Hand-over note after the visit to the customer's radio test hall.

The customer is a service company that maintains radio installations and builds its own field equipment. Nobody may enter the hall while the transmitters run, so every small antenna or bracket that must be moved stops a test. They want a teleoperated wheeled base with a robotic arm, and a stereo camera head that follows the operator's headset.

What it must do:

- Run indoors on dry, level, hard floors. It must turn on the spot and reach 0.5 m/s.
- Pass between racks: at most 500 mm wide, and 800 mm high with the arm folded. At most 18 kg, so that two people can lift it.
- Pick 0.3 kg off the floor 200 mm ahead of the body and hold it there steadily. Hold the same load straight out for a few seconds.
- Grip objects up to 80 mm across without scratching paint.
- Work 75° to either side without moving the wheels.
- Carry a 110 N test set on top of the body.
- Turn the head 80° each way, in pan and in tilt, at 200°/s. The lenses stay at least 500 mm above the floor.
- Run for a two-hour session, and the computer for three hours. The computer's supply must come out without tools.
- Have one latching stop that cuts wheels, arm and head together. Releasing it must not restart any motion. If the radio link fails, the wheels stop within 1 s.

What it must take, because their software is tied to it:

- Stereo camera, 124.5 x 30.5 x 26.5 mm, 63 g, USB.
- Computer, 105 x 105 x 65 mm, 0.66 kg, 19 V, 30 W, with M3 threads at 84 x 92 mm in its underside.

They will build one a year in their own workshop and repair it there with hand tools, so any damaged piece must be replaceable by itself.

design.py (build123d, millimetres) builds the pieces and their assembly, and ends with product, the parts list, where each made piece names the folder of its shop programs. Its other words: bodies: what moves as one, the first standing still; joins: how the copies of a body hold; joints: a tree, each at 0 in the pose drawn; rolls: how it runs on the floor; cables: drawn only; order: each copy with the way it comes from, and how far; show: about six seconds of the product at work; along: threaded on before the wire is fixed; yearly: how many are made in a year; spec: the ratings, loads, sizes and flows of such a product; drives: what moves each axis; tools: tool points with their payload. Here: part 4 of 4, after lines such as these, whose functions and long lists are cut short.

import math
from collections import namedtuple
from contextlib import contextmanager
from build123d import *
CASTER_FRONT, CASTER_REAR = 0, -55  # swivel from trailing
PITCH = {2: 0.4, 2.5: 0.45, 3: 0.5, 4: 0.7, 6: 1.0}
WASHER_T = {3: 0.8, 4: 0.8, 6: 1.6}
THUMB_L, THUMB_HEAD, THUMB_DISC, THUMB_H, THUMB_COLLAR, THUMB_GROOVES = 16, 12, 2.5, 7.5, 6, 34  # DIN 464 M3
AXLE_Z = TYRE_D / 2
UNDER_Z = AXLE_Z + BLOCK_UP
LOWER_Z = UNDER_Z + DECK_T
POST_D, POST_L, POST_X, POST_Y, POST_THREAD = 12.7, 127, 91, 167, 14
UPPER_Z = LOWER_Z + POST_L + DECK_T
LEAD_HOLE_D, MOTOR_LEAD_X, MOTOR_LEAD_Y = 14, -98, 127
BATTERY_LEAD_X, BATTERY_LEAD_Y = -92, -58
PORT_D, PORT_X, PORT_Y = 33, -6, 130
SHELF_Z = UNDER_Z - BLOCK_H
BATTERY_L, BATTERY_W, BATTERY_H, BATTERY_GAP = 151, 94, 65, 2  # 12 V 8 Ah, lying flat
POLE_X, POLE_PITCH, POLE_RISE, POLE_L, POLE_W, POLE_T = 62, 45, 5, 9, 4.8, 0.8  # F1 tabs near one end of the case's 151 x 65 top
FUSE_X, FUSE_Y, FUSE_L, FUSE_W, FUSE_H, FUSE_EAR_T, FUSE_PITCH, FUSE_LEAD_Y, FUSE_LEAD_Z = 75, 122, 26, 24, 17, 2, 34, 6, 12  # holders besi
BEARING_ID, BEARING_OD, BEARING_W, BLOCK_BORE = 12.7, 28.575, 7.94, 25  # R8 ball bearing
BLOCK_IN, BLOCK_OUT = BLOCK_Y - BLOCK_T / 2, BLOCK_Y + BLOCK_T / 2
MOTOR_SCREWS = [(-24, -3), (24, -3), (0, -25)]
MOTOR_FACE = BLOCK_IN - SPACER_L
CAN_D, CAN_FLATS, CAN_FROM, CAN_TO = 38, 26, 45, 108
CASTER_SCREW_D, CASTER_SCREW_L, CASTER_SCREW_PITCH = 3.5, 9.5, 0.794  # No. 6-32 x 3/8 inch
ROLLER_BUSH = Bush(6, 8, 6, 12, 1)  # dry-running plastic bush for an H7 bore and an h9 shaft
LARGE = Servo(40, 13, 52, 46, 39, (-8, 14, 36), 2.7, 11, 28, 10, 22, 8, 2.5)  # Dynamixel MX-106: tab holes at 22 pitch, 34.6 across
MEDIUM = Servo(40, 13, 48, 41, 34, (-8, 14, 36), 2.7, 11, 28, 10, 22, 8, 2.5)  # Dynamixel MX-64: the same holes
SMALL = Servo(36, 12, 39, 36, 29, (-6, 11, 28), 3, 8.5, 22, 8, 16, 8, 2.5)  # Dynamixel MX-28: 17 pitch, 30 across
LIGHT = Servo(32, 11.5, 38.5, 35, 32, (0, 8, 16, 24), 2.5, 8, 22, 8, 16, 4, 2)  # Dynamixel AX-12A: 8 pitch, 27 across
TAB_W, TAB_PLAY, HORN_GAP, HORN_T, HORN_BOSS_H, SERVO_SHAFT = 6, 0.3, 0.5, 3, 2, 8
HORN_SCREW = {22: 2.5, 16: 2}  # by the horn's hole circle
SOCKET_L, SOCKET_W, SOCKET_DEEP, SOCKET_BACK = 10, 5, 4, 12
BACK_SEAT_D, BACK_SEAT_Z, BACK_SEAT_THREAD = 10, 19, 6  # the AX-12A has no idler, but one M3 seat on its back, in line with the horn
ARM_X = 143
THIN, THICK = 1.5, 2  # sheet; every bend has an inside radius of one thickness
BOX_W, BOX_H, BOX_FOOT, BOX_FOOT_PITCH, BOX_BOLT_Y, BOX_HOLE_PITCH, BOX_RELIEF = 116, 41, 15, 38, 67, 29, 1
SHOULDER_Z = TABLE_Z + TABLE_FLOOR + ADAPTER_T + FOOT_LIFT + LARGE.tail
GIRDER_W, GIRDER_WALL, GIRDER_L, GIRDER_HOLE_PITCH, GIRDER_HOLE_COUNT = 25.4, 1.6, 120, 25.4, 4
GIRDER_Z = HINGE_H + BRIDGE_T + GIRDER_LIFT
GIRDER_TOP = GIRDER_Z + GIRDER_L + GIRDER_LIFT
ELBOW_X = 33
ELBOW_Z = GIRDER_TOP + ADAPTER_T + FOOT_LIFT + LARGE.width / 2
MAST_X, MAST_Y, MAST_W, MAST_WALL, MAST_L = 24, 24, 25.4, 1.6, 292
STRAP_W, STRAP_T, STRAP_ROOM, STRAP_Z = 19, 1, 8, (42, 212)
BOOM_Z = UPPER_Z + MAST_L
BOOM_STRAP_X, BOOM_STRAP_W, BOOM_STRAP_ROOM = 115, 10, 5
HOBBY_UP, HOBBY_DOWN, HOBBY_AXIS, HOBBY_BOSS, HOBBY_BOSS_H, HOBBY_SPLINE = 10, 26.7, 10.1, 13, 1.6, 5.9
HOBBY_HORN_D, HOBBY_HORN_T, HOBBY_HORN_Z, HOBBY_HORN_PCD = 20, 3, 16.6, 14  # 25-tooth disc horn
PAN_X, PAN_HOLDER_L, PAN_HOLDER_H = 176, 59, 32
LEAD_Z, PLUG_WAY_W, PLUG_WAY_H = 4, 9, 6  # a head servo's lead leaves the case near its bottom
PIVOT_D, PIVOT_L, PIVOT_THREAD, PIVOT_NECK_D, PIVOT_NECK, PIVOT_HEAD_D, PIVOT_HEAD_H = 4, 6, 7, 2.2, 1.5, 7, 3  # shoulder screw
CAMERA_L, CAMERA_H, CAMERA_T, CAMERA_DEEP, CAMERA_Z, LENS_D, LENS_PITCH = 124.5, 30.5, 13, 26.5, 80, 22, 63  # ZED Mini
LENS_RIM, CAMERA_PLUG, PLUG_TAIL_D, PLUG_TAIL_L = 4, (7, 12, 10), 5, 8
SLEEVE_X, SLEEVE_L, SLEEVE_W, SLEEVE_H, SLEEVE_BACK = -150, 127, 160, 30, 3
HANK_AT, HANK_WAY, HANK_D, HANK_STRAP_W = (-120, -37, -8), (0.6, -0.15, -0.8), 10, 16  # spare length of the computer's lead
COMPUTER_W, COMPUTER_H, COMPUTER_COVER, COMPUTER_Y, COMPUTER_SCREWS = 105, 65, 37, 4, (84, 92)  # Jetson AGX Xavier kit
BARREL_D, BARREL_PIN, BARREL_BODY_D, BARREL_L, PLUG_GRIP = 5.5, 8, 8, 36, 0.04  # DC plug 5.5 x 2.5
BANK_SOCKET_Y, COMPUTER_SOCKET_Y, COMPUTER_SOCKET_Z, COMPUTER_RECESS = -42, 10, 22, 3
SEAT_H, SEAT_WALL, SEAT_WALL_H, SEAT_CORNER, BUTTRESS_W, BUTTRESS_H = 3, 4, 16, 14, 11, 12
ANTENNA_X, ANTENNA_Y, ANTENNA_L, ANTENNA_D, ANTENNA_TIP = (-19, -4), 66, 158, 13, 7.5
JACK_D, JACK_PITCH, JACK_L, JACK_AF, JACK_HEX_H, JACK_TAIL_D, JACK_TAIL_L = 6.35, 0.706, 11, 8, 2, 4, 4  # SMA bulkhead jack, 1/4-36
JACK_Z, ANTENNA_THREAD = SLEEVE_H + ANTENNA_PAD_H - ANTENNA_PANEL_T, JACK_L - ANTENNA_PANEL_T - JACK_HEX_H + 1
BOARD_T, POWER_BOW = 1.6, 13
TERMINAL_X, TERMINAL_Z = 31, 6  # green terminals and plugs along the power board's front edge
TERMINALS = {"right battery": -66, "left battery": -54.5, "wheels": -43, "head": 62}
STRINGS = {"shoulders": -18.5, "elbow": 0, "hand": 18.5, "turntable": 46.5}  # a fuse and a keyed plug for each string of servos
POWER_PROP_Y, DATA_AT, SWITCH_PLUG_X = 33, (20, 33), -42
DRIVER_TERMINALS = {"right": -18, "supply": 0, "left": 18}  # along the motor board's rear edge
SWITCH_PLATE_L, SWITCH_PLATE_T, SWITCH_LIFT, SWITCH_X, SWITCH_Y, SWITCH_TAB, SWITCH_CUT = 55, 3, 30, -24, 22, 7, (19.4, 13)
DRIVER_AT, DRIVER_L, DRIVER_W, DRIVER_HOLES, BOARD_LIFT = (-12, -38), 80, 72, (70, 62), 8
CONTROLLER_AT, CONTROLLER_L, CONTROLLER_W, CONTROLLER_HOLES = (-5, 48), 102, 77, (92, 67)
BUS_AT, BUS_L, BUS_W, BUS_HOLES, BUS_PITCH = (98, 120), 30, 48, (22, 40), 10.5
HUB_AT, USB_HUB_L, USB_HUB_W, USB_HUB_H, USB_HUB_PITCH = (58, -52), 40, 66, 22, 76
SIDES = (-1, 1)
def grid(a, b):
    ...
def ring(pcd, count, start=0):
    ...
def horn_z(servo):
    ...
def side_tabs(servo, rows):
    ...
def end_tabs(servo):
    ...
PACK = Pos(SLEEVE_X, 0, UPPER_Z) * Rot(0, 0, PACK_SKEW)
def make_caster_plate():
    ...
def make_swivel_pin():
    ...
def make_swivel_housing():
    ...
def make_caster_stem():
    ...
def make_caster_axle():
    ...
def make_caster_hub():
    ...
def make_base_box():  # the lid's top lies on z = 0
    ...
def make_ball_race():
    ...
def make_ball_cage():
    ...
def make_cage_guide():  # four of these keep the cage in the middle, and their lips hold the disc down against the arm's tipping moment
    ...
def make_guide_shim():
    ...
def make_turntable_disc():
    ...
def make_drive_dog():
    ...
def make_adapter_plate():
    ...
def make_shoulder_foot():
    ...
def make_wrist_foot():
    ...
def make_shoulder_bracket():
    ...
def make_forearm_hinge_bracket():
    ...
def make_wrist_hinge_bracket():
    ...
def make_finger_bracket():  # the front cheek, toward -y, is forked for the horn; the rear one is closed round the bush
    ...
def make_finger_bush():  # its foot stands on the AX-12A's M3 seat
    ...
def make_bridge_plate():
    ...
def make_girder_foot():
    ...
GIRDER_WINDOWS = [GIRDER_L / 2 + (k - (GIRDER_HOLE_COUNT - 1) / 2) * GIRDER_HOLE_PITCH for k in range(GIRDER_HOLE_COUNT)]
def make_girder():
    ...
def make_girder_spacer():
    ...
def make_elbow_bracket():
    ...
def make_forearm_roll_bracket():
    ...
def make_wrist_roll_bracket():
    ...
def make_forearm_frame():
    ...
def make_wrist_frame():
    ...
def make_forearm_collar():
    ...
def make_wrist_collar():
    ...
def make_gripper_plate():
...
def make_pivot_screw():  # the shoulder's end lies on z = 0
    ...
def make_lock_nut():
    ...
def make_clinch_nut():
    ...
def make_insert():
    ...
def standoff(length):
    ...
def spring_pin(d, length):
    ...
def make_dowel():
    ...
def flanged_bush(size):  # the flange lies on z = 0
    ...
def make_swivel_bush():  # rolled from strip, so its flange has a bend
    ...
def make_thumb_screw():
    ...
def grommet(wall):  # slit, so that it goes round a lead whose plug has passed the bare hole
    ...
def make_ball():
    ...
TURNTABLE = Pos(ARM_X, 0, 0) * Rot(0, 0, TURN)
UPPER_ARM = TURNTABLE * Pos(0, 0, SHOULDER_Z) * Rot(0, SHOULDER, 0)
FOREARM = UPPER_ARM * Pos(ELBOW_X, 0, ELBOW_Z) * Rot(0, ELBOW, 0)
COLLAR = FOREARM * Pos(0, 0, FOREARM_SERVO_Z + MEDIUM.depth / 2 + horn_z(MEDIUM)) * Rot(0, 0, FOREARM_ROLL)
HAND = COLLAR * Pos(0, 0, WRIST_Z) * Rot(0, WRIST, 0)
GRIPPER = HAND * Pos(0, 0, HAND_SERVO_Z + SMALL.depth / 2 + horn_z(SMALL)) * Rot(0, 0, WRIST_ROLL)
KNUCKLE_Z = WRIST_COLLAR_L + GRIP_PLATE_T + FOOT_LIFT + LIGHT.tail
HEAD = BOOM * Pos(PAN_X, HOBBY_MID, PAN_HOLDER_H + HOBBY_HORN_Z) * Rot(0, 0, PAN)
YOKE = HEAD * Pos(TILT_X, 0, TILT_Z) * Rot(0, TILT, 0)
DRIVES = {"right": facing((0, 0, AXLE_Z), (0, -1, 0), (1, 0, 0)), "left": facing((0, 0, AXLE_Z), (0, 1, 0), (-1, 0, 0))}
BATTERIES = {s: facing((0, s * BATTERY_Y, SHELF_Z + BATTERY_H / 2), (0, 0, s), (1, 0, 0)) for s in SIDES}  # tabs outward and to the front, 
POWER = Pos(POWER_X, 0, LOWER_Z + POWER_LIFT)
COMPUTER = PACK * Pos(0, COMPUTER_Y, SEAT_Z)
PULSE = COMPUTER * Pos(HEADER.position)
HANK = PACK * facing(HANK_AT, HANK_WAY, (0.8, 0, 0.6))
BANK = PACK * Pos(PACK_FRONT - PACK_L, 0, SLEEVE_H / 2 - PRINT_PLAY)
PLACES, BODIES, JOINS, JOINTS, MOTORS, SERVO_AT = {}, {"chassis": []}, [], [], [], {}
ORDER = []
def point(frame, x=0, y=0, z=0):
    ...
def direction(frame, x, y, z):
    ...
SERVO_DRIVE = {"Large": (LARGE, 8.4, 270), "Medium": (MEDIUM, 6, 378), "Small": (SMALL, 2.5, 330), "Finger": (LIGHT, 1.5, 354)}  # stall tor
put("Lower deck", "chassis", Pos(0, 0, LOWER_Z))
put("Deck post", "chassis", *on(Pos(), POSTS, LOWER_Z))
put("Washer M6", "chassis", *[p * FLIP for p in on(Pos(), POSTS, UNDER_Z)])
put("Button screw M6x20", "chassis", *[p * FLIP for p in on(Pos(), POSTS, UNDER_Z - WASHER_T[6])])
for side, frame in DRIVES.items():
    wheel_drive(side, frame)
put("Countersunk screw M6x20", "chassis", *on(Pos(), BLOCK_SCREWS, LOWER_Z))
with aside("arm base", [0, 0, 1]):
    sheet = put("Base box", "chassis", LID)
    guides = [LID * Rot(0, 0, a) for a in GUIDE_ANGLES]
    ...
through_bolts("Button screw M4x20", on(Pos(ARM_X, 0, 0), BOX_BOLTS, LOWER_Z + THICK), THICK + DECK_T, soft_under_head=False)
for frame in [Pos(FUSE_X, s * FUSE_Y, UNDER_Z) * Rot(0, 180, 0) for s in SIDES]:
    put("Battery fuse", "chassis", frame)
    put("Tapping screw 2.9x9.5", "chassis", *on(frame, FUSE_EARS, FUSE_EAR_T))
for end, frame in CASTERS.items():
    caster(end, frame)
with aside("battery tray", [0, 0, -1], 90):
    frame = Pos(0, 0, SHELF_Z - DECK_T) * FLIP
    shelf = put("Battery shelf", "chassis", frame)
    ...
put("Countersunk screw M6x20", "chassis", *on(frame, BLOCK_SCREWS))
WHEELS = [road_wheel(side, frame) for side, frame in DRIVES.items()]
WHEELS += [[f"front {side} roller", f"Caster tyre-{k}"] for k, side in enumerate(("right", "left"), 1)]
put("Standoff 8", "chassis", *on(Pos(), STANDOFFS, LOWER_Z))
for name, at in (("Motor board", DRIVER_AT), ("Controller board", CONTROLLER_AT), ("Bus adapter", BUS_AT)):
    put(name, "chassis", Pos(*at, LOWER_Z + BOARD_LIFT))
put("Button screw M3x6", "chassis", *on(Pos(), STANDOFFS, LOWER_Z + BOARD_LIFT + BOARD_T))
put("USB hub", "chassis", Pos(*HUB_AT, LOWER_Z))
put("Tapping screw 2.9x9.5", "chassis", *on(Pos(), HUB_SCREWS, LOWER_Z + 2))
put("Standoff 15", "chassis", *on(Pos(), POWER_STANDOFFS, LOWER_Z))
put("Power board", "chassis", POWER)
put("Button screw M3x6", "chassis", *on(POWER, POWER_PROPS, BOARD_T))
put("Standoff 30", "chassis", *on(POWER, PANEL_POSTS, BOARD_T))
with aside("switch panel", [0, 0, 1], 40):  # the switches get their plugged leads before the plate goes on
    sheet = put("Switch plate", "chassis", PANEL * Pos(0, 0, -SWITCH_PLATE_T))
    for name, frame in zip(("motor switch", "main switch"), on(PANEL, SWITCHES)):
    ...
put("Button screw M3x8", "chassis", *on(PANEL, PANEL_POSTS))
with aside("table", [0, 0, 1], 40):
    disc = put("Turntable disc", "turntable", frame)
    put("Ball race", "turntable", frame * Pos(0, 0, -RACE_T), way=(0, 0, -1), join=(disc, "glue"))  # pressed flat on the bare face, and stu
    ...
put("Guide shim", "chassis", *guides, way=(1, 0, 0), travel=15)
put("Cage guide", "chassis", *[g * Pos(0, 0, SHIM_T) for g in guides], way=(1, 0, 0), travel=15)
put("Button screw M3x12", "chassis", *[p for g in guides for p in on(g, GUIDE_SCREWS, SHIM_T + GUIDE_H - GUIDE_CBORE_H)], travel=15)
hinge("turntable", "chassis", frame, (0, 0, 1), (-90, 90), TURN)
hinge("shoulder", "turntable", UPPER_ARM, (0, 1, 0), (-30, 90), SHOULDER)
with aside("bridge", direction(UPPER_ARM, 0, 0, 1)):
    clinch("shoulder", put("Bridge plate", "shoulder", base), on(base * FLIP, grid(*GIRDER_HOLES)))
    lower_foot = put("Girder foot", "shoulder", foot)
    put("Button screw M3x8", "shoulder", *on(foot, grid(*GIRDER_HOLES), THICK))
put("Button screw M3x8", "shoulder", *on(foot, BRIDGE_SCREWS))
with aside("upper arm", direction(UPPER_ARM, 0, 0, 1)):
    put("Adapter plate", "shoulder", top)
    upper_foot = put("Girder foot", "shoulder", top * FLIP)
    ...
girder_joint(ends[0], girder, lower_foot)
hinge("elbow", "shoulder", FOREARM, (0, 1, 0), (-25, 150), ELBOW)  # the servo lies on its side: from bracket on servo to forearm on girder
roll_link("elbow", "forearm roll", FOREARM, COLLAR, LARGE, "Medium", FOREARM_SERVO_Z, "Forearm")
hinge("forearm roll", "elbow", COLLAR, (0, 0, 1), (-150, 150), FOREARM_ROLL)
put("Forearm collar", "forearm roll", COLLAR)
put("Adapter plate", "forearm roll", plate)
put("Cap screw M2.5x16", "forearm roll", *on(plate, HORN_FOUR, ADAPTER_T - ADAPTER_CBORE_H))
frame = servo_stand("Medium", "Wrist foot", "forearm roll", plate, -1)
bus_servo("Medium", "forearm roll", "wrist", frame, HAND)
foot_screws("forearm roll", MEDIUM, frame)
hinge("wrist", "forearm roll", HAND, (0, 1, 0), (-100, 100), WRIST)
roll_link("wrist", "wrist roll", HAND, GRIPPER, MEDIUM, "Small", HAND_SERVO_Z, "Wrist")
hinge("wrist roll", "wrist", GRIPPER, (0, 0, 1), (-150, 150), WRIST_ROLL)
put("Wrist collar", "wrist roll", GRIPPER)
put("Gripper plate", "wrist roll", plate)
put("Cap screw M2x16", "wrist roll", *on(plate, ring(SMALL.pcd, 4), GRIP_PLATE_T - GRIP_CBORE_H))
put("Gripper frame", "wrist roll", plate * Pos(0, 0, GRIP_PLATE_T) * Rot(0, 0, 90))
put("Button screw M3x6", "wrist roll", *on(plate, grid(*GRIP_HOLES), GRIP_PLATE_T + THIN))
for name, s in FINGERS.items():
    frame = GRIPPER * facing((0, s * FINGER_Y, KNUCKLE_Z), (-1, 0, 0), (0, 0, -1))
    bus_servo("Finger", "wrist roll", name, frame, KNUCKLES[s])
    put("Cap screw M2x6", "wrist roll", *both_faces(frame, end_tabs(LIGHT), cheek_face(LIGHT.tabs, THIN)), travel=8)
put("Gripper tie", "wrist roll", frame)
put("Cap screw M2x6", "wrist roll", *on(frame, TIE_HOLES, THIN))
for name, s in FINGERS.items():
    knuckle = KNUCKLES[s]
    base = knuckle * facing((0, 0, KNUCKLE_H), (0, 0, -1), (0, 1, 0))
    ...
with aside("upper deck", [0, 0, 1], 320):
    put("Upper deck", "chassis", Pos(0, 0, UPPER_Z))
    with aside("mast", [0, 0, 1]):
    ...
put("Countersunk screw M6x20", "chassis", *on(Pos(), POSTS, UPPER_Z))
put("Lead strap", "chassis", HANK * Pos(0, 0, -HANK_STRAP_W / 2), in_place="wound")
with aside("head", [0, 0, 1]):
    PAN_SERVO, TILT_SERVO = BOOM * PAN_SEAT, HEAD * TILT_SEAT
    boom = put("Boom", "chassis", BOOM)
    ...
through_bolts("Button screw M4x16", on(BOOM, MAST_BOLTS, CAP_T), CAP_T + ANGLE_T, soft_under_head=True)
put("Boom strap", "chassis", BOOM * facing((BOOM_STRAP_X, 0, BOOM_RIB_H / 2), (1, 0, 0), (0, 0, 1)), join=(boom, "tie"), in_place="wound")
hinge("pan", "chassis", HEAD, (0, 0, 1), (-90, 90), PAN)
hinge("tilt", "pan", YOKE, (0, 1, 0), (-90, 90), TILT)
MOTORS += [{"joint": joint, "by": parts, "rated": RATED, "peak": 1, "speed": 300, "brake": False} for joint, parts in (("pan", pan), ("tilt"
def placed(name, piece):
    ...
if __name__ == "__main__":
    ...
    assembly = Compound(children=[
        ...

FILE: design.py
        *placed("Caster plate", make_caster_plate()),  # Caster plate
        *placed("Swivel pin", make_swivel_pin()),  # Swivel pin
        *placed("Swivel housing", make_swivel_housing()),  # Swivel housing
        *placed("Caster stem", make_caster_stem()),  # Caster stem
        *placed("Caster axle", make_caster_axle()),  # Caster axle
        *placed("Caster hub", make_caster_hub()),  # Caster hub
        *placed("Base box", make_base_box()),  # Base box
        *placed("Ball race", make_ball_race()),  # Ball race
        *placed("Ball cage", make_ball_cage()),  # Ball cage
        *placed("Cage guide", make_cage_guide()),  # Cage guide
        *placed("Guide shim", make_guide_shim()),  # Guide shim
        *placed("Turntable disc", make_turntable_disc()),  # Turntable disc
        *placed("Drive dog", make_drive_dog()),  # Drive dog
        *placed("Adapter plate", make_adapter_plate()),  # Adapter plate
        *placed("Shoulder foot", make_shoulder_foot()),  # Shoulder foot
        *placed("Wrist foot", make_wrist_foot()),  # Wrist foot
        *placed("Shoulder bracket", make_shoulder_bracket()),  # Shoulder bracket
        *placed("Forearm hinge bracket", make_forearm_hinge_bracket()),  # Forearm hinge bracket
        *placed("Wrist hinge bracket", make_wrist_hinge_bracket()),  # Wrist hinge bracket
        *placed("Finger bracket", make_finger_bracket()),  # Finger bracket
        *placed("Finger bush", make_finger_bush()),  # Finger bush
        *placed("Bridge plate", make_bridge_plate()),  # Bridge plate
        *placed("Girder foot", make_girder_foot()),  # Girder foot
        *placed("Girder", make_girder()),  # Girder
        *placed("Girder spacer", make_girder_spacer()),  # Girder spacer
        *placed("Elbow bracket", make_elbow_bracket()),  # Elbow bracket
        *placed("Forearm roll bracket", make_forearm_roll_bracket()),  # Forearm roll bracket
        *placed("Wrist roll bracket", make_wrist_roll_bracket()),  # Wrist roll bracket
        *placed("Forearm frame", make_forearm_frame()),  # Forearm frame
        *placed("Wrist frame", make_wrist_frame()),  # Wrist frame
        *placed("Forearm collar", make_forearm_collar()),  # Forearm collar
        *placed("Wrist collar", make_wrist_collar()),  # Wrist collar
        *placed("Gripper plate", make_gripper_plate()),  # Gripper plate
        *placed("Gripper frame", make_gripper_frame()),  # Gripper frame
        *placed("Gripper tie", make_gripper_tie()),  # Gripper tie
        *placed("Finger", make_finger()),  # Finger
        *placed("Finger pad", make_finger_pad()),  # Finger pad
        *placed("Mast tube", make_mast_tube()),  # Mast tube
        *placed("Corner bracket", make_corner_bracket()),  # Corner bracket
        *placed("Mast tie", make_mast_tie()),  # Mast tie
        *placed("Boom", make_boom()),  # Boom
        *placed("Tilt holder", make_tilt_holder()),  # Tilt holder
        *placed("Tilt yoke", make_tilt_yoke()),  # Tilt yoke
        *placed("Camera cradle", make_camera_cradle()),  # Camera cradle
        *placed("Pack sleeve", make_pack_sleeve()),  # Pack sleeve
        *placed("Pack cap", make_pack_cap()),  # Pack cap
        *placed("Power board", make_power_board()),  # Power board
        *placed("Motor board", make_motor_board()),  # Motor board
        *placed("Switch plate", make_switch_plate()),  # Switch plate
        *placed("Tyre", make_tyre()),  # Tyre
        *placed("Caster tyre", make_caster_tyre()),  # Caster tyre
        *placed("Right gearmotor", make_right_gearmotor()),  # Right gearmotor
        *placed("Left gearmotor", make_left_gearmotor()),  # Left gearmotor
        *placed("Encoder", make_encoder()),  # Encoder
        *placed("Battery", make_battery()),  # Battery
        *placed("Battery tape", make_battery_tape()),  # Battery tape
        *placed("Battery fuse", make_battery_fuse()),  # Battery fuse
        *placed("Camera", make_camera()),  # Camera
        *placed("Computer", make_computer()),  # Computer
        *placed("Pulse driver", make_pulse_driver()),  # Pulse driver
        *placed("Power bank", make_power_bank()),  # Power bank
        *placed("Barrel plug", make_barrel_plug()),  # Barrel plug
        *placed("Box grommet", grommet(THICK)),  # Box grommet
        *placed("Girder grommet", grommet(THIN)),  # Girder grommet
        *placed("Cable strap", make_cable_strap()),  # Cable strap
        *placed("Boom strap", make_boom_strap()),  # Boom strap
        *placed("Lead strap", make_lead_strap()),  # Lead strap
        *placed("Antenna", make_antenna()),  # Antenna
        *placed("Antenna jack", make_antenna_jack()),  # Antenna jack
        *placed("Antenna nut", make_antenna_nut()),  # Antenna nut
        *placed("Rubber band", make_rubber_band()),  # Rubber band
        *placed("Controller board", make_controller_board()),  # Controller board
        *placed("Bus adapter", make_bus_adapter()),  # Bus adapter
        *placed("USB hub", make_usb_hub()),  # USB hub
        *placed("Switch housing", make_switch_housing()),  # Switch housing
        *placed("Switch rocker", make_switch_rocker()),  # Switch rocker
        *placed("Pivot screw", make_pivot_screw()),  # Pivot screw
        *placed("Clinch nut", make_clinch_nut()),  # Clinch nut
        *placed("Insert", make_insert()),  # Insert
        *placed("Ball", make_ball()),  # Ball
        *placed("Right gearmotor hub", make_gearmotor_hub()),  # Right gearmotor hub
        *placed("Left gearmotor hub", make_gearmotor_hub()),  # Left gearmotor hub
        *placed("Head servo case", make_hobby_servo_case()),  # Head servo case
        *placed("Head servo horn", make_hobby_servo_horn()),  # Head servo horn
        *placed("Large servo case", servo_case(LARGE)),  # Large servo case
        *placed("Large servo output", servo_output(LARGE, idler=True)),  # Large servo output
        *placed("Medium servo case", servo_case(MEDIUM)),  # Medium servo case
        *placed("Medium servo output", servo_output(MEDIUM, idler=True)),  # Medium servo output
        *placed("Medium servo horn", servo_output(MEDIUM, idler=False)),  # Medium servo horn
        *placed("Small servo case", servo_case(SMALL)),  # Small servo case
        *placed("Small servo horn", servo_output(SMALL, idler=False)),  # Small servo horn
        *placed("Finger servo case", make_finger_servo_case()),  # Finger servo case
        *placed("Finger servo output", make_finger_servo_output()),  # Finger servo output
        *placed("Axle bearing outer ring", bearing_ring(18.2, BEARING_OD, BEARING_W)),  # Axle bearing outer ring
        *placed("Axle bearing inner ring", bearing_ring(BEARING_ID, 18, BEARING_W)),  # Axle bearing inner ring
        *placed("Swivel bush", make_swivel_bush()),  # Swivel bush
        *placed("Washer M3", bearing_ring(3.2, 9, WASHER_T[3])),  # Washer M3
        *placed("Washer M4", bearing_ring(4.3, 9, WASHER_T[4])),  # Washer M4
        *placed("Washer M6", bearing_ring(6.4, 18, WASHER_T[6])),  # Washer M6
        *placed("Dowel 3x6", make_dowel()),  # Dowel 3x6
        *placed("Caster bush", flanged_bush(ROLLER_BUSH)),  # Caster bush
        *placed("Lock nut M4", make_lock_nut()),  # Lock nut M4
        *placed("Button screw M2.5x8", button_screw(2.5, 8)),  # Button screw M2.5x8
        *placed("Button screw M3x5", button_screw(3, 5)),  # Button screw M3x5
        *placed("Button screw M3x6", button_screw(3, 6)),  # Button screw M3x6
        *placed("Button screw M3x8", button_screw(3, 8)),  # Button screw M3x8
        *placed("Button screw M3x10", button_screw(3, 10)),  # Button screw M3x10
        *placed("Button screw M3x12", button_screw(3, 12)),  # Button screw M3x12
        *placed("Button screw M3x16", button_screw(3, 16)),  # Button screw M3x16
        *placed("Button screw M4x12", button_screw(4, 12)),  # Button screw M4x12
        *placed("Button screw M4x16", button_screw(4, 16)),  # Button screw M4x16
        *placed("Button screw M4x20", button_screw(4, 20)),  # Button screw M4x20
        *placed("Button screw M4x40", button_screw(4, 40)),  # Button screw M4x40
        *placed("Button screw M6x12", button_screw(6, 12)),  # Button screw M6x12
        *placed("Button screw M6x20", button_screw(6, 20)),  # Button screw M6x20
        *placed("Cap screw M2x4", cap_screw(2, 4)),  # Cap screw M2x4
        *placed("Cap screw M2x6", cap_screw(2, 6)),  # Cap screw M2x6
        *placed("Cap screw M2x16", cap_screw(2, 16)),  # Cap screw M2x16
        *placed("Cap screw M2.5x5", cap_screw(2.5, 5)),  # Cap screw M2.5x5
        *placed("Cap screw M2.5x8", cap_screw(2.5, 8)),  # Cap screw M2.5x8
        *placed("Cap screw M2.5x16", cap_screw(2.5, 16)),  # Cap screw M2.5x16
        *placed("Cap screw M6x50", cap_screw(6, 50)),  # Cap screw M6x50
        *placed("Countersunk screw M3x12", sunk_screw(3, 12)),  # Countersunk screw M3x12
        *placed("Countersunk screw M6x20", sunk_screw(6, 20)),  # Countersunk screw M6x20
        *placed("Set screw M2x4", set_screw(2, 4)),  # Set screw M2x4
        *placed("Set screw M4x5", set_screw(4, 5)),  # Set screw M4x5
        *placed("Tapping screw 2.2x13", tapping_screw(2.2, 13)),  # Tapping screw 2.2x13
        *placed("Tapping screw 2.9x9.5", tapping_screw(2.9, 9.5)),  # Tapping screw 2.9x9.5
        *placed("Caster screw", cap_screw(CASTER_SCREW_D, CASTER_SCREW_L)),  # Caster screw
        *placed("Thumb screw M3x16", make_thumb_screw()),  # Thumb screw M3x16
        *placed("Standoff 8", standoff(8)),  # Standoff 8
        *placed("Standoff 15", standoff(15)),  # Standoff 15
        *placed("Standoff 30", standoff(30)),  # Standoff 30
        *placed("Spring pin 3x16", spring_pin(3, 16)),  # Spring pin 3x16
        *placed("Spring pin 3x24", spring_pin(3, 24)),  # Spring pin 3x24
        *placed("Spring pin 4x30", spring_pin(4, 30)),  # Spring pin 4x30
    ])

BAR, SHEET, TUBE, STAINLESS, ACETAL, HDPE = "aluminium 6061-T6", "aluminium 5052-H32", "aluminium 6063-T6", "stainless steel 303", "acetal (POM)", "HDPE"
MILD, SHAFT, TOOL, SHIM = "mild steel S235", "steel C45", "tool steel O1", "stainless steel 304"
BRIGHT, STEEL, BLACK, RED = "aluminium", "stainless steel", "#19191b anodised", "#b5301c anodised"
DECK_BLACK, BLACK_PLASTIC, WHITE_PLASTIC = "#2c2c2e plastic", "black plastic", "white plastic"

MADE = {
    "Lower deck": (HDPE, DECK_BLACK),
    "Upper deck": (HDPE, DECK_BLACK),
    "Battery shelf": (HDPE, DECK_BLACK),
    "Deck post": (BAR, BRIGHT),
    "Battery post": (BAR, BRIGHT),
    "Bearing block": (BAR, BRIGHT),
    "Motor spacer": (BAR, BRIGHT),
    "Axle": (STAINLESS, STEEL),
    "Encoder disc": (ACETAL, BLACK_PLASTIC),
    "Rim": (BAR, BRIGHT),
    "Rim ring": (BAR, BRIGHT),
    "Caster plate": (BAR, BRIGHT),
    "Swivel pin": (SHAFT, "blackened steel"),
    "Swivel housing": (BAR, BRIGHT),
    "Caster stem": (BAR, BRIGHT),
    "Caster axle": (STAINLESS, STEEL),
    "Caster hub": (BAR, BRIGHT),
    "Base box": (SHEET, BLACK),
    "Ball race": (TOOL, "steel"),
    "Ball cage": (ACETAL, WHITE_PLASTIC),
    "Cage guide": (ACETAL, WHITE_PLASTIC),
    "Guide shim": (SHIM, STEEL),
    "Turntable disc": (BAR, BLACK),
    "Adapter plate": (BAR, RED),
    "Shoulder foot": (SHEET, BLACK),
    "Wrist foot": (SHEET, BLACK),
    "Shoulder bracket": (SHEET, BLACK),
    "Forearm hinge bracket": (SHEET, BLACK),
    "Wrist hinge bracket": (SHEET, BLACK),
    "Finger bracket": (SHEET, BLACK),
    "Finger bush": (ACETAL, BLACK_PLASTIC),
    "Bridge plate": (SHEET, BLACK),
    "Girder foot": (SHEET, BLACK),
    "Girder": (TUBE, BLACK),
    "Elbow bracket": (SHEET, BLACK),
    "Forearm roll bracket": (SHEET, RED),
    "Wrist roll bracket": (SHEET, RED),
    "Forearm frame": (SHEET, BLACK),
    "Wrist frame": (SHEET, BLACK),
    "Forearm collar": (BAR, BLACK),
    "Wrist collar": (BAR, BLACK),
    "Gripper plate": (BAR, RED),
    "Gripper frame": (SHEET, BLACK),
    "Gripper tie": (SHEET, RED),
    "Finger": (SHEET, BLACK),
    "Finger pad": ("rubber EPDM", "black rubber"),
    "Mast tube": (TUBE, BRIGHT),
    "Corner bracket": (MILD, "zinc steel"),
    "Mast tie": (SHEET, BLACK),
    "Boom": ("PETG", BLACK_PLASTIC),
    "Tilt holder": ("PETG", BLACK_PLASTIC),
    "Tilt yoke": ("PETG", BLACK_PLASTIC),
    "Camera cradle": ("PETG", BLACK_PLASTIC),
    "Pack sleeve": ("PA12", WHITE_PLASTIC),
    "Pack cap": ("PA12", WHITE_PLASTIC),
    "Power board": ("FR4", "#1f4fa8 plastic"),
    "Motor board": ("FR4", "#1f4fa8 plastic"),
    "Switch plate": ("acrylic", "clear"),
    "Drive dog": (SHAFT, "blackened steel"),
    "Girder spacer": (BAR, BRIGHT),
}
STANDARDS = {"Cap": "ISO4762", "Button": "ISO7380", "Countersunk": "ISO10642", "Set": "ISO4026", "Tapping": "TAPPING"}
DARK_SCREWS = ("Button screw M2.5x8", "Button screw M3x5", "Cap screw M2x6")  # class 10.9 and 12.9


def bought(name, finish, material, grams, threads=()):
    return {"bought": name, "finish": finish, "material": material, "grams": grams, **({"threads": list(threads)} if threads else {})}


def female(m, points, z0, z1):
    return [{"male": False, "d": m, "pitch": PITCH[m], "from": [x, y, z0], "to": [x, y, z1]} for x, y in points]


def sma_thread(male, z0, z1):
    return [{"male": male, "d": JACK_D, "pitch": JACK_PITCH, "from": [0, 0, z0], "to": [0, 0, z1]}]


def servo_pieces(size, name, grams, horns, back_seat=False):
    """Horns gives, for each kind of moving part, the faces of the case that have a disc."""
    servo = SERVO_DRIVE[size][0]
    tabs = side_tabs(servo, servo.rows) + end_tabs(servo)
    threads = [t for s in SIDES for t in female(servo.screw, tabs, s * servo.tabs / 2, s * (servo.tabs / 2 - 8))]
    if back_seat:
        threads += female(3, [(0, 0)], -BACK_SEAT_Z, BACK_SEAT_THREAD - BACK_SEAT_Z)
    pieces = {f"{size} servo case": bought(name, BLACK_PLASTIC, "PA6-GF30", grams - 10, threads)}
    for kind, faces in horns.items():
        holes = [t for s in faces for t in female(HORN_SCREW[servo.pcd], ring(servo.pcd, servo.holes), s * horn_z(servo), s * (horn_z(servo) - HORN_T))]
        pieces[f"{size} servo {kind}"] = bought(name, BRIGHT, "aluminium", 10, holes)
    return pieces


def standoff_piece(length, grams):
    return bought(f"male-female hexagon standoff M3 x {length} + 6, 5.5 across flats, brass, nickel-plated", "nickel", "brass", grams,
                  [{"male": True, "d": 3, "pitch": 0.5, "from": [0, 0, 0], "to": [0, 0, -6]}, *female(3, [(0, 0)], length, length - 6)])


HOBBY, SWITCH = "hobby servo standard 55 g, metal gears, 1 N m, 6 V, 2.5 A at stall", "illuminated snap-in rocker switch 21 x 15, latching, 12 V 10 A"
R8 = "ball bearing R8-2RS 12.7 x 28.575 x 7.94"
BOUGHT = {
    **servo_pieces("Large", "Dynamixel MX-106 bus servo, 12 V 5.2 A, 225:1, 8.4 N m, 12-bit encoder", 153, {"output": SIDES}),
    **servo_pieces("Medium", "Dynamixel MX-64 bus servo, 12 V 4.1 A, 200:1, 6 N m, 12-bit encoder", 126, {"output": SIDES, "horn": [1]}),
    **servo_pieces("Small", "Dynamixel MX-28 bus servo, 12 V 1.4 A, 193:1, 2.5 N m, 12-bit encoder", 72, {"horn": [1]}),
    **servo_pieces("Finger", "Dynamixel AX-12A bus servo, 12 V 1.5 A, 254:1, 1.5 N m", 55, {"output": [1]}, back_seat=True),
    **{f"{side} gearmotor{part}": bought(f"worm gear motor 12 V, 95 rpm, 9.6 N m and 16 A at stall, {side.lower()} hand", finish, "steel", grams, threads)
       for side in ("Right", "Left") for part, finish, grams, threads in (("", "#2a2a2a paint", 520, female(6, MOTOR_SCREWS, 0, -15)), (" hub", "steel", 50, ()))},
    "Head servo case": bought(HOBBY, BLACK_PLASTIC, "PA6-GF30", 52),
    "Head servo horn": bought(HOBBY, BRIGHT, "aluminium", 3, female(3, HOBBY_FOUR, HOBBY_HORN_Z, HOBBY_HORN_Z - HOBBY_HORN_T)),
    "Tyre": bought("pneumatic tyre 6 x 1.25 inch with tube and bent valve", "#333333 rubber", "rubber NR", 205),
    "Caster tyre": bought("ribbed tyre 3 inch, 22 bore", "#333333 rubber", "rubber NR", 40),
    "Encoder": bought("optical quadrature encoder board, two channels, 5 V", "green plastic", "FR4", 4),
    "Battery": bought("sealed lead battery 12 V 8 Ah, 151 x 65 x 94", "#26262b plastic", "ABS", 2500),
    "Battery tape": bought("plain foam tape 25 x 2.5", "black foam", "foam", 1),
    "Battery fuse": bought("blade fuse holder with cap, ears and two 2.5 mm2 leads, with a 15 A fuse, 32 V", BLACK_PLASTIC, "PA6", 15),
    "Camera": bought("ZED Mini stereo camera with inertial sensor, USB 5 V 0.4 A", "#33353a plastic", "aluminium", 63),
    "Computer": bought("Jetson AGX Xavier developer kit, 19 V 30 W, with Wi-Fi card and fan", "#1d1d1d paint", "aluminium", 660, female(3, grid(*COMPUTER_SCREWS), 0, 8)),
    "Pulse driver": bought("two-channel servo pulse driver board, I2C, 6 V 6 A", "#3f9a55 plastic", "FR4", 12),
    "Power bank": bought("laptop power bank 19 V 4.7 A, 130 Wh, with protection and thermistor", "#3a3c42 paint", "aluminium", 950),
    "Antenna": bought("Wi-Fi rod antenna 2.4 and 5 GHz with SMA plug", BLACK_PLASTIC, "ABS", 16, sma_thread(False, 0, ANTENNA_THREAD)),
    "Antenna jack": bought("SMA bulkhead jack with 200 mm of 1.13 coaxial lead and a U.FL plug", "brass", "brass", 3.5, sma_thread(True, 0, JACK_L)),
    "Antenna nut": bought("hexagon nut 1/4-36 for an SMA jack, 8 across flats", "brass", "brass", 0.4, sma_thread(False, 0, JACK_HEX_H)),
    "Barrel plug": bought("moulded DC plug 5.5 x 2.5 of the computer's lead, 5 A", BLACK_PLASTIC, "PVC", 4),
    "Cable strap": bought("hook-and-loop cable strap 19 wide", "black fabric", "fabric", 1),
    "Boom strap": bought("hook-and-loop cable strap 10 wide", "black fabric", "fabric", 0.5),
    "Lead strap": bought("hook-and-loop cable strap 16 wide", "black fabric", "fabric", 0.8),
    **{f"{wall} grommet": {**bought(f"slit rubber grommet for a 12 mm hole, 12 x 8, {t} mm panel", "black rubber", "rubber", 0.9), "flexible": True}
       for wall, t in (("Box", 2), ("Girder", 1.5))},
    "Rubber band": bought("rubber band 50 x 2.2", "#3c86d8 rubber", "rubber NR", 1),
    "Controller board": bought("microcontroller board, USB 5 V 0.3 A", "#1f4fa8 plastic", "FR4", 55),
    "Bus adapter": bought("USB to TTL servo bus adapter, 5 V 0.1 A", "#4b3fb0 plastic", "FR4", 15),
    "USB hub": bought("USB hub with mounting ears, 5 V", "#1c2038 plastic", "ABS", 45),
    "Switch housing": bought(SWITCH, BLACK_PLASTIC, "pa66", 3.2),
    "Switch rocker": bought(SWITCH, "#ff2a3c plastic", "pc", 1.1),
    "Axle bearing outer ring": bought(R8, "steel", "bearing steel 100Cr6", 12),
    "Axle bearing inner ring": bought(R8, "steel", "bearing steel 100Cr6", 6),
    "Swivel bush": bought("flanged composite bush 12 x 14 x 7, flange 20", "tin-plated steel", "mild steel strip with sintered bronze and PTFE lining", 3.35),
    "Caster screw": bought("thread-cutting socket cap screw No. 6-32 x 3/8 inch", STEEL, "stainless steel 304", 1.2,
                           [{"male": True, "d": CASTER_SCREW_D, "pitch": -CASTER_SCREW_PITCH, "from": [0, 0, 0], "to": [0, 0, -CASTER_SCREW_L]}]),
    "Pivot screw": bought("shoulder screw 4 x 6, M3, 12.9", "blackened steel", "alloy steel 12.9", 1.7,
                          [{"male": True, "d": 3, "pitch": 0.5, "from": [0, 0, -PIVOT_NECK], "to": [0, 0, -PIVOT_THREAD]}]),
    "Washer M3": bought("large washer ISO 7093 3.2 x 9 x 0.8", STEEL, "stainless steel 304", 0.35),
    "Washer M6": bought("large washer ISO 7093 6.4 x 18 x 1.6", STEEL, "stainless steel 304", 2.8),
    "Caster bush": bought("flanged plain bush 6 x 8 x 6, flange 12, plastic", "dark grey plastic", "filled pa6 with solid lubricant", 0.28),
    "Thumb screw M3x16": bought("knurled thumb screw DIN 464 M3 x 16", STEEL, "stainless steel 303", 4,
                                [{"male": True, "d": 3, "pitch": PITCH[3], "from": [0, 0, 0], "to": [0, 0, -THUMB_L]}]),
    "Clinch nut": {"bought": "CLINCH M3"},
    "Insert": {"bought": "INSERT M3x5"},
    "Ball": {"bought": "BALL 4"},
    "Dowel 3x6": {"bought": "ISO2338 3x6"},
    "Lock nut M4": {"bought": "ISO10511 M4"},
    "Washer M4": {"bought": "ISO7089 M4"},
    **{f"Standoff {length}": standoff_piece(length, grams) for length, grams in ((8, 1.8), (15, 3.4), (30, 6.7))},
    **{f"Spring pin {d}x{length}": {**bought(f"slotted spring pin ISO 8752 {d} x {length}, heavy duty, {shear} kN", "oiled spring steel", "spring steel", grams), "flexible": True}
       for d, length, shear, grams in ((3, 16, 6.32, 0.5), (3, 24, 6.32, 0.8), (4, 30, 11.24, 1.8))},
    **{name: {"bought": f"{STANDARDS[name.split()[0]]} {name.split()[-1]}", "finish": "blackened steel" if name in DARK_SCREWS else STEEL} for name in PLACES if name.split()[0] in STANDARDS},
}

# Rails:
#   12 V, 30 A: two lead batteries, each behind a 15 A fuse beside its tab -> 2.5 mm2 leads -> power board, which has the charger's socket.
#     The main switch feeds the motor switch, which is the latching stop. Either drops a 35 A relay, which cuts wheels, arm and head together.
#     The microcontroller board reads the rail behind the relay, and clears all commands when it falls: nothing starts again by itself.
#   12 V wheels, 20 A fuse -> 2.5 mm2 leads -> motor board (two protected H-bridges) -> grey leads -> two worm gear motors, 16 A each at stall.
#     Each bridge limits its current to 18 A and cuts out at 90 C; the microcontroller board stops a wheel whose encoder stands still.
#   12 V arm: four strings of three-wire bus, 0.75 mm2, each on a fuse and a keyed 12 A plug of its own. At stall they take:
#     turntable 4.1 A (5 A fuse); both shoulders 10.4 A, elbow and forearm roll 9.3 A, wrist to fingers 8.5 A (10 A fuses).
#     Each servo has its own driver and encoder. A jumper, spliced on behind the plugs, carries the string past each metal-geared servo and feeds
#     both its sockets, so that a 3 A servo plug bears 2.6 A at most; the two finger servos take 3 A together.
#   6 V head, 5 A: 4 A fuse on the 12 V side -> regulator -> pulse driver on the computer's header -> orange leads -> pan and tilt servos, 2.5 A each at stall.
#   19 V, 4.7 A: power bank -> barrel lead -> computer, with its own fan.
#   5 V USB, 0.9 A a port: computer -> camera; computer -> hub -> bus adapter and microcontroller board.
#     The bus adapter gives data and ground to the four strings, through the power board.
#     The microcontroller board feeds and reads both wheel encoders, and gives the motor board its pulses.
# No drive has a brake: the worms hold the rover, and without power the arm sinks against its gears.
FLOOR = Pos()
X, Y, Z, BACK, RIGHT, DOWN = (1, 0, 0), (0, 1, 0), (0, 0, 1), (-1, 0, 0), (0, -1, 0), (0, 0, -1)


def via(body, frame, *stations):
    """Points of a cable's way in a frame, each as (place, heading)."""
    return [[body, point(frame, *at), direction(frame, *heading)] for at, heading in stations]


def fixed(*stations, frame=FLOOR):
    return via("chassis", frame, *stations)


def cable(d, colour, *runs):
    return {"d": d, "finish": f"{colour} plastic", "through": [station for run in runs for station in run]}


def plug(body, joint, size, socket, out, k=0):
    """A cable's end in a servo's socket: 0 and 1 on its sides, 2 on its back."""
    return via(body, SERVO_AT[joint][k] * servo_sockets(size)[socket], ((0, 0, 1 - SOCKET_DEEP), Z if out else DOWN))


def jumper(body, joint, size, side, to_back=False, k=0):
    """From the socket on one side of a servo round the case, to the one on its back or on its other side."""
    x, y, r, s = size.tail - SOCKET_BACK, size.width / 2, size.depth / 4 + 5, SIDES[side]
    if to_back:
        rest = [((x, s * (y + r) / 2, -size.depth / 2 - (y + r) / 2), (0, -s, 0))]
    else:
        rest = [((x, s * y, -2 * r), (0, -s, 0)), ((x, -s * y, -2 * r), (0, -s, 0)), ((x, -s * (y + r), -r), Z)]
    return cable(BUS_D, "black", plug(body, joint, size, side, True, k), via(body, SERVO_AT[joint][k], ((x, s * (y + r), -r), DOWN), *rest),
                 plug(body, joint, size, 2 if to_back else 1 - side, False, k))


def terminal(name, dy=0):
    return point(POWER, TERMINAL_X + 3, (TERMINALS | STRINGS)[name] + dy, TERMINAL_Z)


def driver_terminal(name, dy=0):
    return [DRIVER_AT[0] - DRIVER_L / 2 + 3, DRIVER_AT[1] + DRIVER_TERMINALS[name] + dy, LOWER_Z + BOARD_LIFT + TERMINAL_Z]


def strand(x, y, way):
    """One turn of the hank, on its way through the strap."""
    return [((x, y, s * way * HANK_STRAP_W / 2), (0, 0, way)) for s in SIDES]


def through_girder(dx):
    """In at the lowest window of the girder's left side, and out at the highest."""
    low, high = (GIRDER_Z + z for z in GIRDER_WINDOWS[::GIRDER_HOLE_COUNT - 1])
    return via("shoulder", UPPER_ARM, ((3 * dx, 82, 32), (0, -0.7, 0.7)), ((dx, 40, low), RIGHT), ((dx, GIRDER_W / 2, low), RIGHT),
               ((dx, -1, low + 14), Z), ((dx, -1, high - 14), Z), ((dx, GIRDER_W / 2, high), Y))


BOARD_TOP, STRAP_X = LOWER_Z + BOARD_LIFT + BOARD_T, MAST_X - MAST_W / 2 - STRAP_ROOM + 3
BUS_D, SUPPLY_D = 3.8, 3.6
CABLES = []
for s, side in zip(SIDES, ("right", "left")):
    # battery leads: plus runs through its fuse, and both go back along the shelf, under the gearbox
    plus, minus = [(point(BATTERIES[s], POLE_X - POLE_L, BATTERY_W / 2 + POLE_RISE, k * POLE_PITCH / 2), BACK) for k in (1, -1)]
    fuse_in, fuse_out = [(FUSE_X - FUSE_L / 2, s * (FUSE_Y + k * FUSE_LEAD_Y), UNDER_Z - FUSE_LEAD_Z) for k in (1, -1)]
    shelf_z = SHELF_Z + SUPPLY_D / 2 + 0.5
    CABLES.append(cable(SUPPLY_D, "red", fixed(plus, ((34, s * 114, (plus[0][2] + fuse_in[2]) / 2), (0, s * 28, fuse_in[2] - plus[0][2])), (fuse_in, X))))
    for colour, start, y, dy in (("red", (fuse_out, BACK), 108, 2.5), ("black", minus, 104, -2.5)):
        fall = [((38, s * y, 66), DOWN)] * (start[0][2] > AXLE_Z)
        shelf = [((x, s * y, shelf_z), BACK) for x in (18, -70)] + [((-94 - dy, s * 86, shelf_z + 2), (0, -s, 0.2))]
        rise = [((BATTERY_LEAD_X + s * 2.5, BATTERY_LEAD_Y + dy, z), Z) for z in (UNDER_Z - 6, LOWER_Z + 2)]
        CABLES.append(cable(SUPPLY_D, colour, fixed(start, *fall, *shelf, *rise, (terminal(f"{side} battery", dy), BACK))))
    can = DRIVES[side] * Pos(0, 0, MOTOR_FACE) * worm_axis(s)
    CABLES.append(cable(6, "#b4b4b0", fixed((driver_terminal(side), BACK), ((-74, s * 80 if s < 0 else 30, 152), (-0.1, s, 0.25)),
                                            ((MOTOR_LEAD_X + 4, s * (MOTOR_LEAD_Y - 8), 146), (-0.3, s * 0.6, -0.75)),
                                            ((MOTOR_LEAD_X, s * MOTOR_LEAD_Y, LOWER_Z), DOWN), ((MOTOR_LEAD_X - 26, s * (MOTOR_LEAD_Y + 6), 86), (-1, s * 0.2, -0.1)),
                                            ((-158, s * 128, 62), (-0.1, -s * 0.5, -1)), ((-136, s * 113, 43), (1, -s * 0.2, 0.2))), fixed(((0, 0, CAN_TO + 5), DOWN), frame=can)))
    CABLES.append(cable(2.5, "black", fixed(((9, s * (BLOCK_IN - BOARD_T), AXLE_Z + 17), (0, -s, 0)), ((16, s * 135, AXLE_Z + 19), (0.5, -s, 0.3)), ((21, s * 123, LOWER_Z - 2), Z), ((26, s * 102, 140), (-0.3, -s, 0.3)),
                                            *([((38, -60, 140), Y)] if s < 0 else []), ((CONTROLLER_AT[0] + 15, CONTROLLER_AT[1] + s * 32, BOARD_TOP + 8.5), DOWN))))  # encoder
    for k in (-1, 0, 1):  # switch leads, and the return of its lamp: flag receptacles on the tabs, a keyed plug on the board
        tab_z = BOARD_T + SWITCH_LIFT + SWITCH_PLATE_T - 18
        CABLES.append(cable(1.5, "red", fixed(((SWITCH_X - 2, s * SWITCH_Y + k * SWITCH_TAB, tab_z), BACK), ((SWITCH_PLUG_X, s * SWITCH_Y + k * 5, tab_z + 10), (-1, 0, 0.3)),
                                              ((SWITCH_PLUG_X - 9, s * SWITCH_Y + k * 3, tab_z + 3), DOWN), ((SWITCH_PLUG_X, s * SWITCH_Y + k * 2.5, BOARD_T + 6), DOWN), frame=POWER)))
for colour, dy in (("red", 2.5), ("black", -2.5)):
    CABLES.append(cable(SUPPLY_D, colour, fixed((terminal("wheels", dy), X), (driver_terminal("supply", dy), X))))
CABLES += [
    # pulses for the motor board, and its trip and voltage signals
    cable(3, "#5560c0", fixed(((CONTROLLER_AT[0] - 10, CONTROLLER_AT[1] - 32, BOARD_TOP + 8.5), Z), ((DRIVER_AT[0] + DRIVER_L / 2 - 6, DRIVER_AT[1], BOARD_TOP + 8), DOWN))),
    # data and ground for the servo bus
    cable(2.5, "black", fixed(((BUS_AT[0] + 10, BUS_AT[1] - BUS_PITCH, BOARD_TOP + 7), Z), ((70, 98, 156), BACK), ((-70, 50, 160), (-1, -0.3, 0))), fixed(((*DATA_AT, BOARD_T + 6), DOWN), frame=POWER)),
    # USB: computer to hub, hub to microcontroller board and bus adapter
    cable(4, "#c8d232", fixed(((SOCKET_FACE - 3, 28, COMPUTER_SOCKET_Z), X), frame=COMPUTER),
          fixed(((-30, 95, 300), (0.5, 0.85, -0.1)), ((PORT_X, PORT_Y, UPPER_Z), DOWN), ((PORT_X + 10, PORT_Y - 25, 190), (0.3, -0.7, -0.6)),
                ((HUB_AT[0] + 8, 20, 140), (0.1, -1, -0.5)), ((HUB_AT[0] + 8, HUB_AT[1] + USB_HUB_W / 2 - 4, LOWER_Z + 13), RIGHT))),
    cable(3, "#c8d232", fixed(((HUB_AT[0] - 8, HUB_AT[1] + USB_HUB_W / 2 - 4, LOWER_Z + 11), Y), ((72, 18, 124), (0.3, 1, 0)), ((CONTROLLER_AT[0] + 50, CONTROLLER_AT[1] - 10, BOARD_TOP + 4), BACK))),
    cable(3, "#c8d232", fixed(((HUB_AT[0], HUB_AT[1] + USB_HUB_W / 2 - 4, LOWER_Z + 8), Y), ((60, 85, 117), Y), ((BUS_AT[0] - 14.5, BUS_AT[1], BOARD_TOP + 4), X))),
    # the servo bus: turntable, with its jumper round the servo's nose
    cable(BUS_D, "black", fixed((terminal("turntable"), X), ((-60, 70, 142), (1, 0.4, 0)), ((75, 96, 144), X), ((ARM_X - BOX_HOLE_PITCH, BOX_W / 2 + 4, LOWER_Z + BOX_H / 2), RIGHT)),
          plug("chassis", "turntable", MEDIUM, 0, False)),
    cable(BUS_D, "black", plug("chassis", "turntable", MEDIUM, 0, True),
          fixed(((18, -40, 0), BACK), ((-30, 0, 0), Y), ((18, 40, 0), X), frame=SERVO_AT["turntable"][0]), plug("chassis", "turntable", MEDIUM, 1, False)),
    # shoulders
    cable(BUS_D, "black", fixed((terminal("shoulders"), X), ((-50, -50, 148), (1, -0.5, 0.1)), ((70, -116, 146), (1, -0.3, 0)), ((ARM_X + 10, -126, 152), (0.9, 0, 0.4))),
          via("turntable", TURNTABLE, ((66, -82, 198), (0.2, 1, 0.2))), plug("turntable", "shoulder", LARGE, 1, False)),
    *[jumper("turntable", "shoulder", LARGE, 0, k=k) for k in (0, 1)],
    cable(BUS_D, "black", plug("turntable", "shoulder", LARGE, 0, True), via("turntable", TURNTABLE, ((-46, 0, SHOULDER_Z - 36), Y)), plug("turntable", "shoulder", LARGE, 1, False, 1)),
    # elbow and forearm roll
    cable(BUS_D, "black", fixed((terminal("elbow"), X), ((-50, 36, 146), (1, 0.7, 0)), ((70, 140, 150), (1, 0.6, 0.1)), ((ARM_X - 12, 166, 176), (0.8, 0.1, 0.6))),
          via("turntable", TURNTABLE, ((18, 126, 212), (-0.1, -1, 0.4))), through_girder(-2),
          via("shoulder", UPPER_ARM, ((-6, 48, GIRDER_TOP + 5), Z)), plug("shoulder", "elbow", LARGE, 2, False)),
    jumper("shoulder", "elbow", LARGE, 0, to_back=True),
    cable(BUS_D, "black", plug("shoulder", "elbow", LARGE, 0, True), via("shoulder", UPPER_ARM, ((-2, -18, ELBOW_Z + 33), RIGHT), ((8, -39, ELBOW_Z + 5), DOWN)),
          via("elbow", FOREARM, ((42, -46, 40), (0, 0, 1))), plug("elbow", "forearm roll", MEDIUM, 0, False)),
    jumper("elbow", "forearm roll", MEDIUM, 0),
    # wrist to fingers; the lead crosses the elbow close to its axis
    cable(BUS_D, "black", fixed((terminal("hand"), X), ((-54, 42, 146), (1, 0.7, 0)), ((68, 145, 150), (1, 0.6, 0.1)), ((ARM_X - 8, 171, 176), (0.8, 0.1, 0.6))),
          via("turntable", TURNTABLE, ((24, 126, 212), (-0.1, -1, 0.4))), through_girder(2),
          via("shoulder", UPPER_ARM, ((-4, 48, GIRDER_TOP + 8), (0.1, 0.3, 1)), ((ELBOW_X, 50, ELBOW_Z), (1, 0.1, -0.4))),
          via("elbow", FOREARM, ((50, 46, 44), (1, -0.2, 0.7)), ((100, 10, 84), (0, -0.3, 1))),
          via("forearm roll", COLLAR, ((62, 2, 32), BACK)), plug("forearm roll", "wrist", MEDIUM, 1, False)),
    jumper("forearm roll", "wrist", MEDIUM, 0),
    jumper("wrist", "wrist roll", SMALL, 1, to_back=True),
    cable(BUS_D, "black", plug("forearm roll", "wrist", MEDIUM, 0, True), via("forearm roll", COLLAR, ((-52, 12, 58), (0, 0.3, 1))),
          via("wrist", HAND, ((-22, 46, 30), (0.7, 0.3, 0.6)), ((16, 46, 54), (0.9, -0.4, 0.2))), plug("wrist", "wrist roll", SMALL, 1, False)),
    cable(BUS_D, "black", plug("wrist", "wrist roll", SMALL, 2, True), via("wrist", HAND, ((44, 4, 22), (1, 0.3, 0)), ((68, 26, 56), (0, 0.1, 1))),
          via("wrist roll", GRIPPER, ((62, -2, 30), (-0.4, -0.9, 0.2))), plug("wrist roll", "right finger", LIGHT, 2, False)),
    cable(BUS_D, "black", plug("wrist roll", "right finger", LIGHT, 0, True), plug("wrist roll", "left finger", LIGHT, 1, False)),
    # barrel lead from the power bank, its spare length hanging in a hank behind the deck
    cable(3, "black", fixed(((0, 0, BARREL_L), Z), frame=BANK * BANK_SOCKET),
          fixed(((-118, -40, 23), (-1, 0.3, 0)), ((-129, -34, 12), DOWN), frame=PACK),
          fixed(*strand(2.5, -1, 1), ((10, -2, 30), Z), ((0, 0, 40), BACK), ((-10, 2, 30), DOWN), *strand(-2.5, -1, -1), ((-9, -4, -30), DOWN), ((0, 0, -41), (1, 0.5, 0)), ((9, 6, -30), Z),
                *strand(0, 2.5, 1), ((2, 16, 28), Y), ((2, 30, 16), (0, 0.2, -1)), frame=HANK),
          fixed(((-118, 4, 40), (0.3, 0.4, 1)), frame=PACK),
          fixed(((0, 0, BARREL_L), DOWN), frame=COMPUTER * COMPUTER_SOCKET)),
    # supply of the head servos
    cable(3.4, "#d8d8d8", fixed((terminal("head"), X), ((-84, 36, 165), (0.3, -1, 0.5)), ((-20, -105, 212), (0.3, -0.8, 0.5)), ((PORT_X, -PORT_Y, UPPER_Z), Z), ((-35, -90, 296), (-0.6, 0.8, 0.2))),
          fixed(((13.6, -9, -2), BACK), frame=PULSE)),
    # camera, down the mast through both straps
    cable(4, "black", via("tilt", YOKE, ((0, CAMERA_L / 2 + CAMERA_PLUG[2] + PLUG_TAIL_L, CAMERA_Z), Y)),
          fixed(((215, 150, 617), (-1, 0.5, -0.1)), ((135, 160, 595), (-0.6, -0.3, -0.75)), ((100, 108, 520), (-0.4, -0.7, -0.6)), ((48, 66, 502), (-1, -0.3, 0)), ((STRAP_X, 44, 495), (-0.2, -0.7, -0.7)),
                *[((STRAP_X, MAST_Y + 8, UPPER_Z + z), DOWN) for z in (STRAP_Z[1] + STRAP_W, STRAP_Z[0] - STRAP_W / 2)],
                ((3, 56, 258), Y), ((0, 80, 282), (-0.3, 0, 1)), ((-36, 46, 304), (-1, -0.6, 0))), fixed(((SOCKET_FACE - 3, 10, COMPUTER_SOCKET_Z), BACK), frame=COMPUTER)),
]

for dy, last in ((-3, fixed(((PAN_X - 28, -22, BOOM_Z - 5), (0.7, -0.7, 0)), ((PAN_X - 6, -46, BOOM_Z + 6), (0.8, 0.5, 0.2))) + fixed(((HOBBY_AXIS - 1, 0, LEAD_Z - HOBBY_DOWN), BACK), frame=PAN_SERVO)),
                 (3, fixed(((PAN_X - 32, -15, BOOM_Z - 2.5), (0.6, -0.6, 0.5)), ((PAN_X - 22, -21, BOOM_Z + 26), Z))
                  + via("pan", HEAD, ((-30, 8, 2), Z)) + via("pan", TILT_SERVO, ((HOBBY_AXIS - 1, 0, LEAD_Z - HOBBY_DOWN), BACK)))):
    way = fixed(((13.6, 2 * dy, 9), X), frame=PULSE)
    way += fixed(((-30, -20 + dy, 312), (1, 0.3, -0.1)), ((MAST_X - 4, dy, 345), Z), ((MAST_X, dy, BOOM_Z - 30), Z), ((MAST_X + 30, dy - 3, BOOM_Z - 4), X),
                 ((BOOM_STRAP_X, dy - 3, BOOM_Z - BOOM_STRAP_ROOM / 2), X)) + last
    for k, colour in ((-1, "#7a4020"), (0, "#d0402a"), (1, "#e0802a")):  # the three cores of a head servo's lead
        CABLES.append(cable(1.1, colour, [[body, [round(x + 0.8 * k, 3), y, round(z - 0.8 * k, 3)], heading] for body, (x, y, z), heading in way]))
for s, x in zip(SIDES, ANTENNA_X):  # coaxial leads: out of the tunnel, round the computer's foot, and up to the radio card under its board
    tail, floor, end = JACK_Z - JACK_HEX_H - JACK_TAIL_L, SLEEVE_H + 1, SLEEVE_L / 2 + 2
    CABLES.append(cable(1.2, "black", fixed(((x, ANTENNA_Y, tail), DOWN), ((x + s * 5, ANTENNA_Y, floor), (s, 0, 0)), ((s * 50, ANTENNA_Y + 2, floor + 2), (s, 0, 0)), ((s * end, 54, SEAT_Z + 4), RIGHT),
                                            ((s * 45, 36, SEAT_Z + 6), (-s, 0, 0)), ((s * 12, 30, SEAT_Z + SEAT_WALL_H), Z), frame=PACK)))

product = {
    "name": "Teleoperated rover with arm and stereo head",
    "yearly": 1,
    "pieces": {**{name: {"folder": name.lower().replace(" ", "_"), "material": material, "finish": finish} for name, (material, finish) in MADE.items()}, **BOUGHT},
    "bodies": BODIES,
    "joins": JOINS,
    "joints": JOINTS,
    "drives": MOTORS,
    "rolls": {"along": [1, 0, 0], "wheels": WHEELS},
    "tools": [{"on": "Finger-1", "at": point(GRIPPER, -60, 0, KNUCKLE_Z + 38), "payload_kg": 0.3}],
    "cables": CABLES,
    "order": ORDER,
    "show": [
        {"move": {"roll": 150, "rear caster": -CASTER_REAR, "rear right roller": 200, "rear left roller": 200, "tilt": -55, "pan": 45, "shoulder": -20, "elbow": -25}, "seconds": 1.4},
        {"move": {"turntable": -25, "pan": -25, "tilt": -15, "right finger": 50, "left finger": 50}, "seconds": 0.9},
        {"move": {"shoulder": 22, "elbow": -22, "wrist": -5}, "seconds": 1},
        {"move": {"right finger": -5, "left finger": -5}, "seconds": 0.5},
        {"move": {"shoulder": -10, "elbow": -40, "wrist": 45, "forearm roll": 35, "turntable": 20, "pan": 20}, "seconds": 1.2},
        {"move": {"wrist roll": 70, "forearm roll": 0, "shoulder": 22, "elbow": -22, "wrist": -5}, "seconds": 1.2},
        {"move": {"right finger": 35, "left finger": 35}, "seconds": 0.4},
    ],
    "spec": {"grams": 16700, "volts": 12,  # the mass is an estimate: 16.3 kg of pieces and about 0.4 kg of cables
             "loads": [{"on": "Upper deck-1", "newtons": 110, "way": DOWN, "at": [-POST_X / 2, 0, UPPER_Z]}]},
}
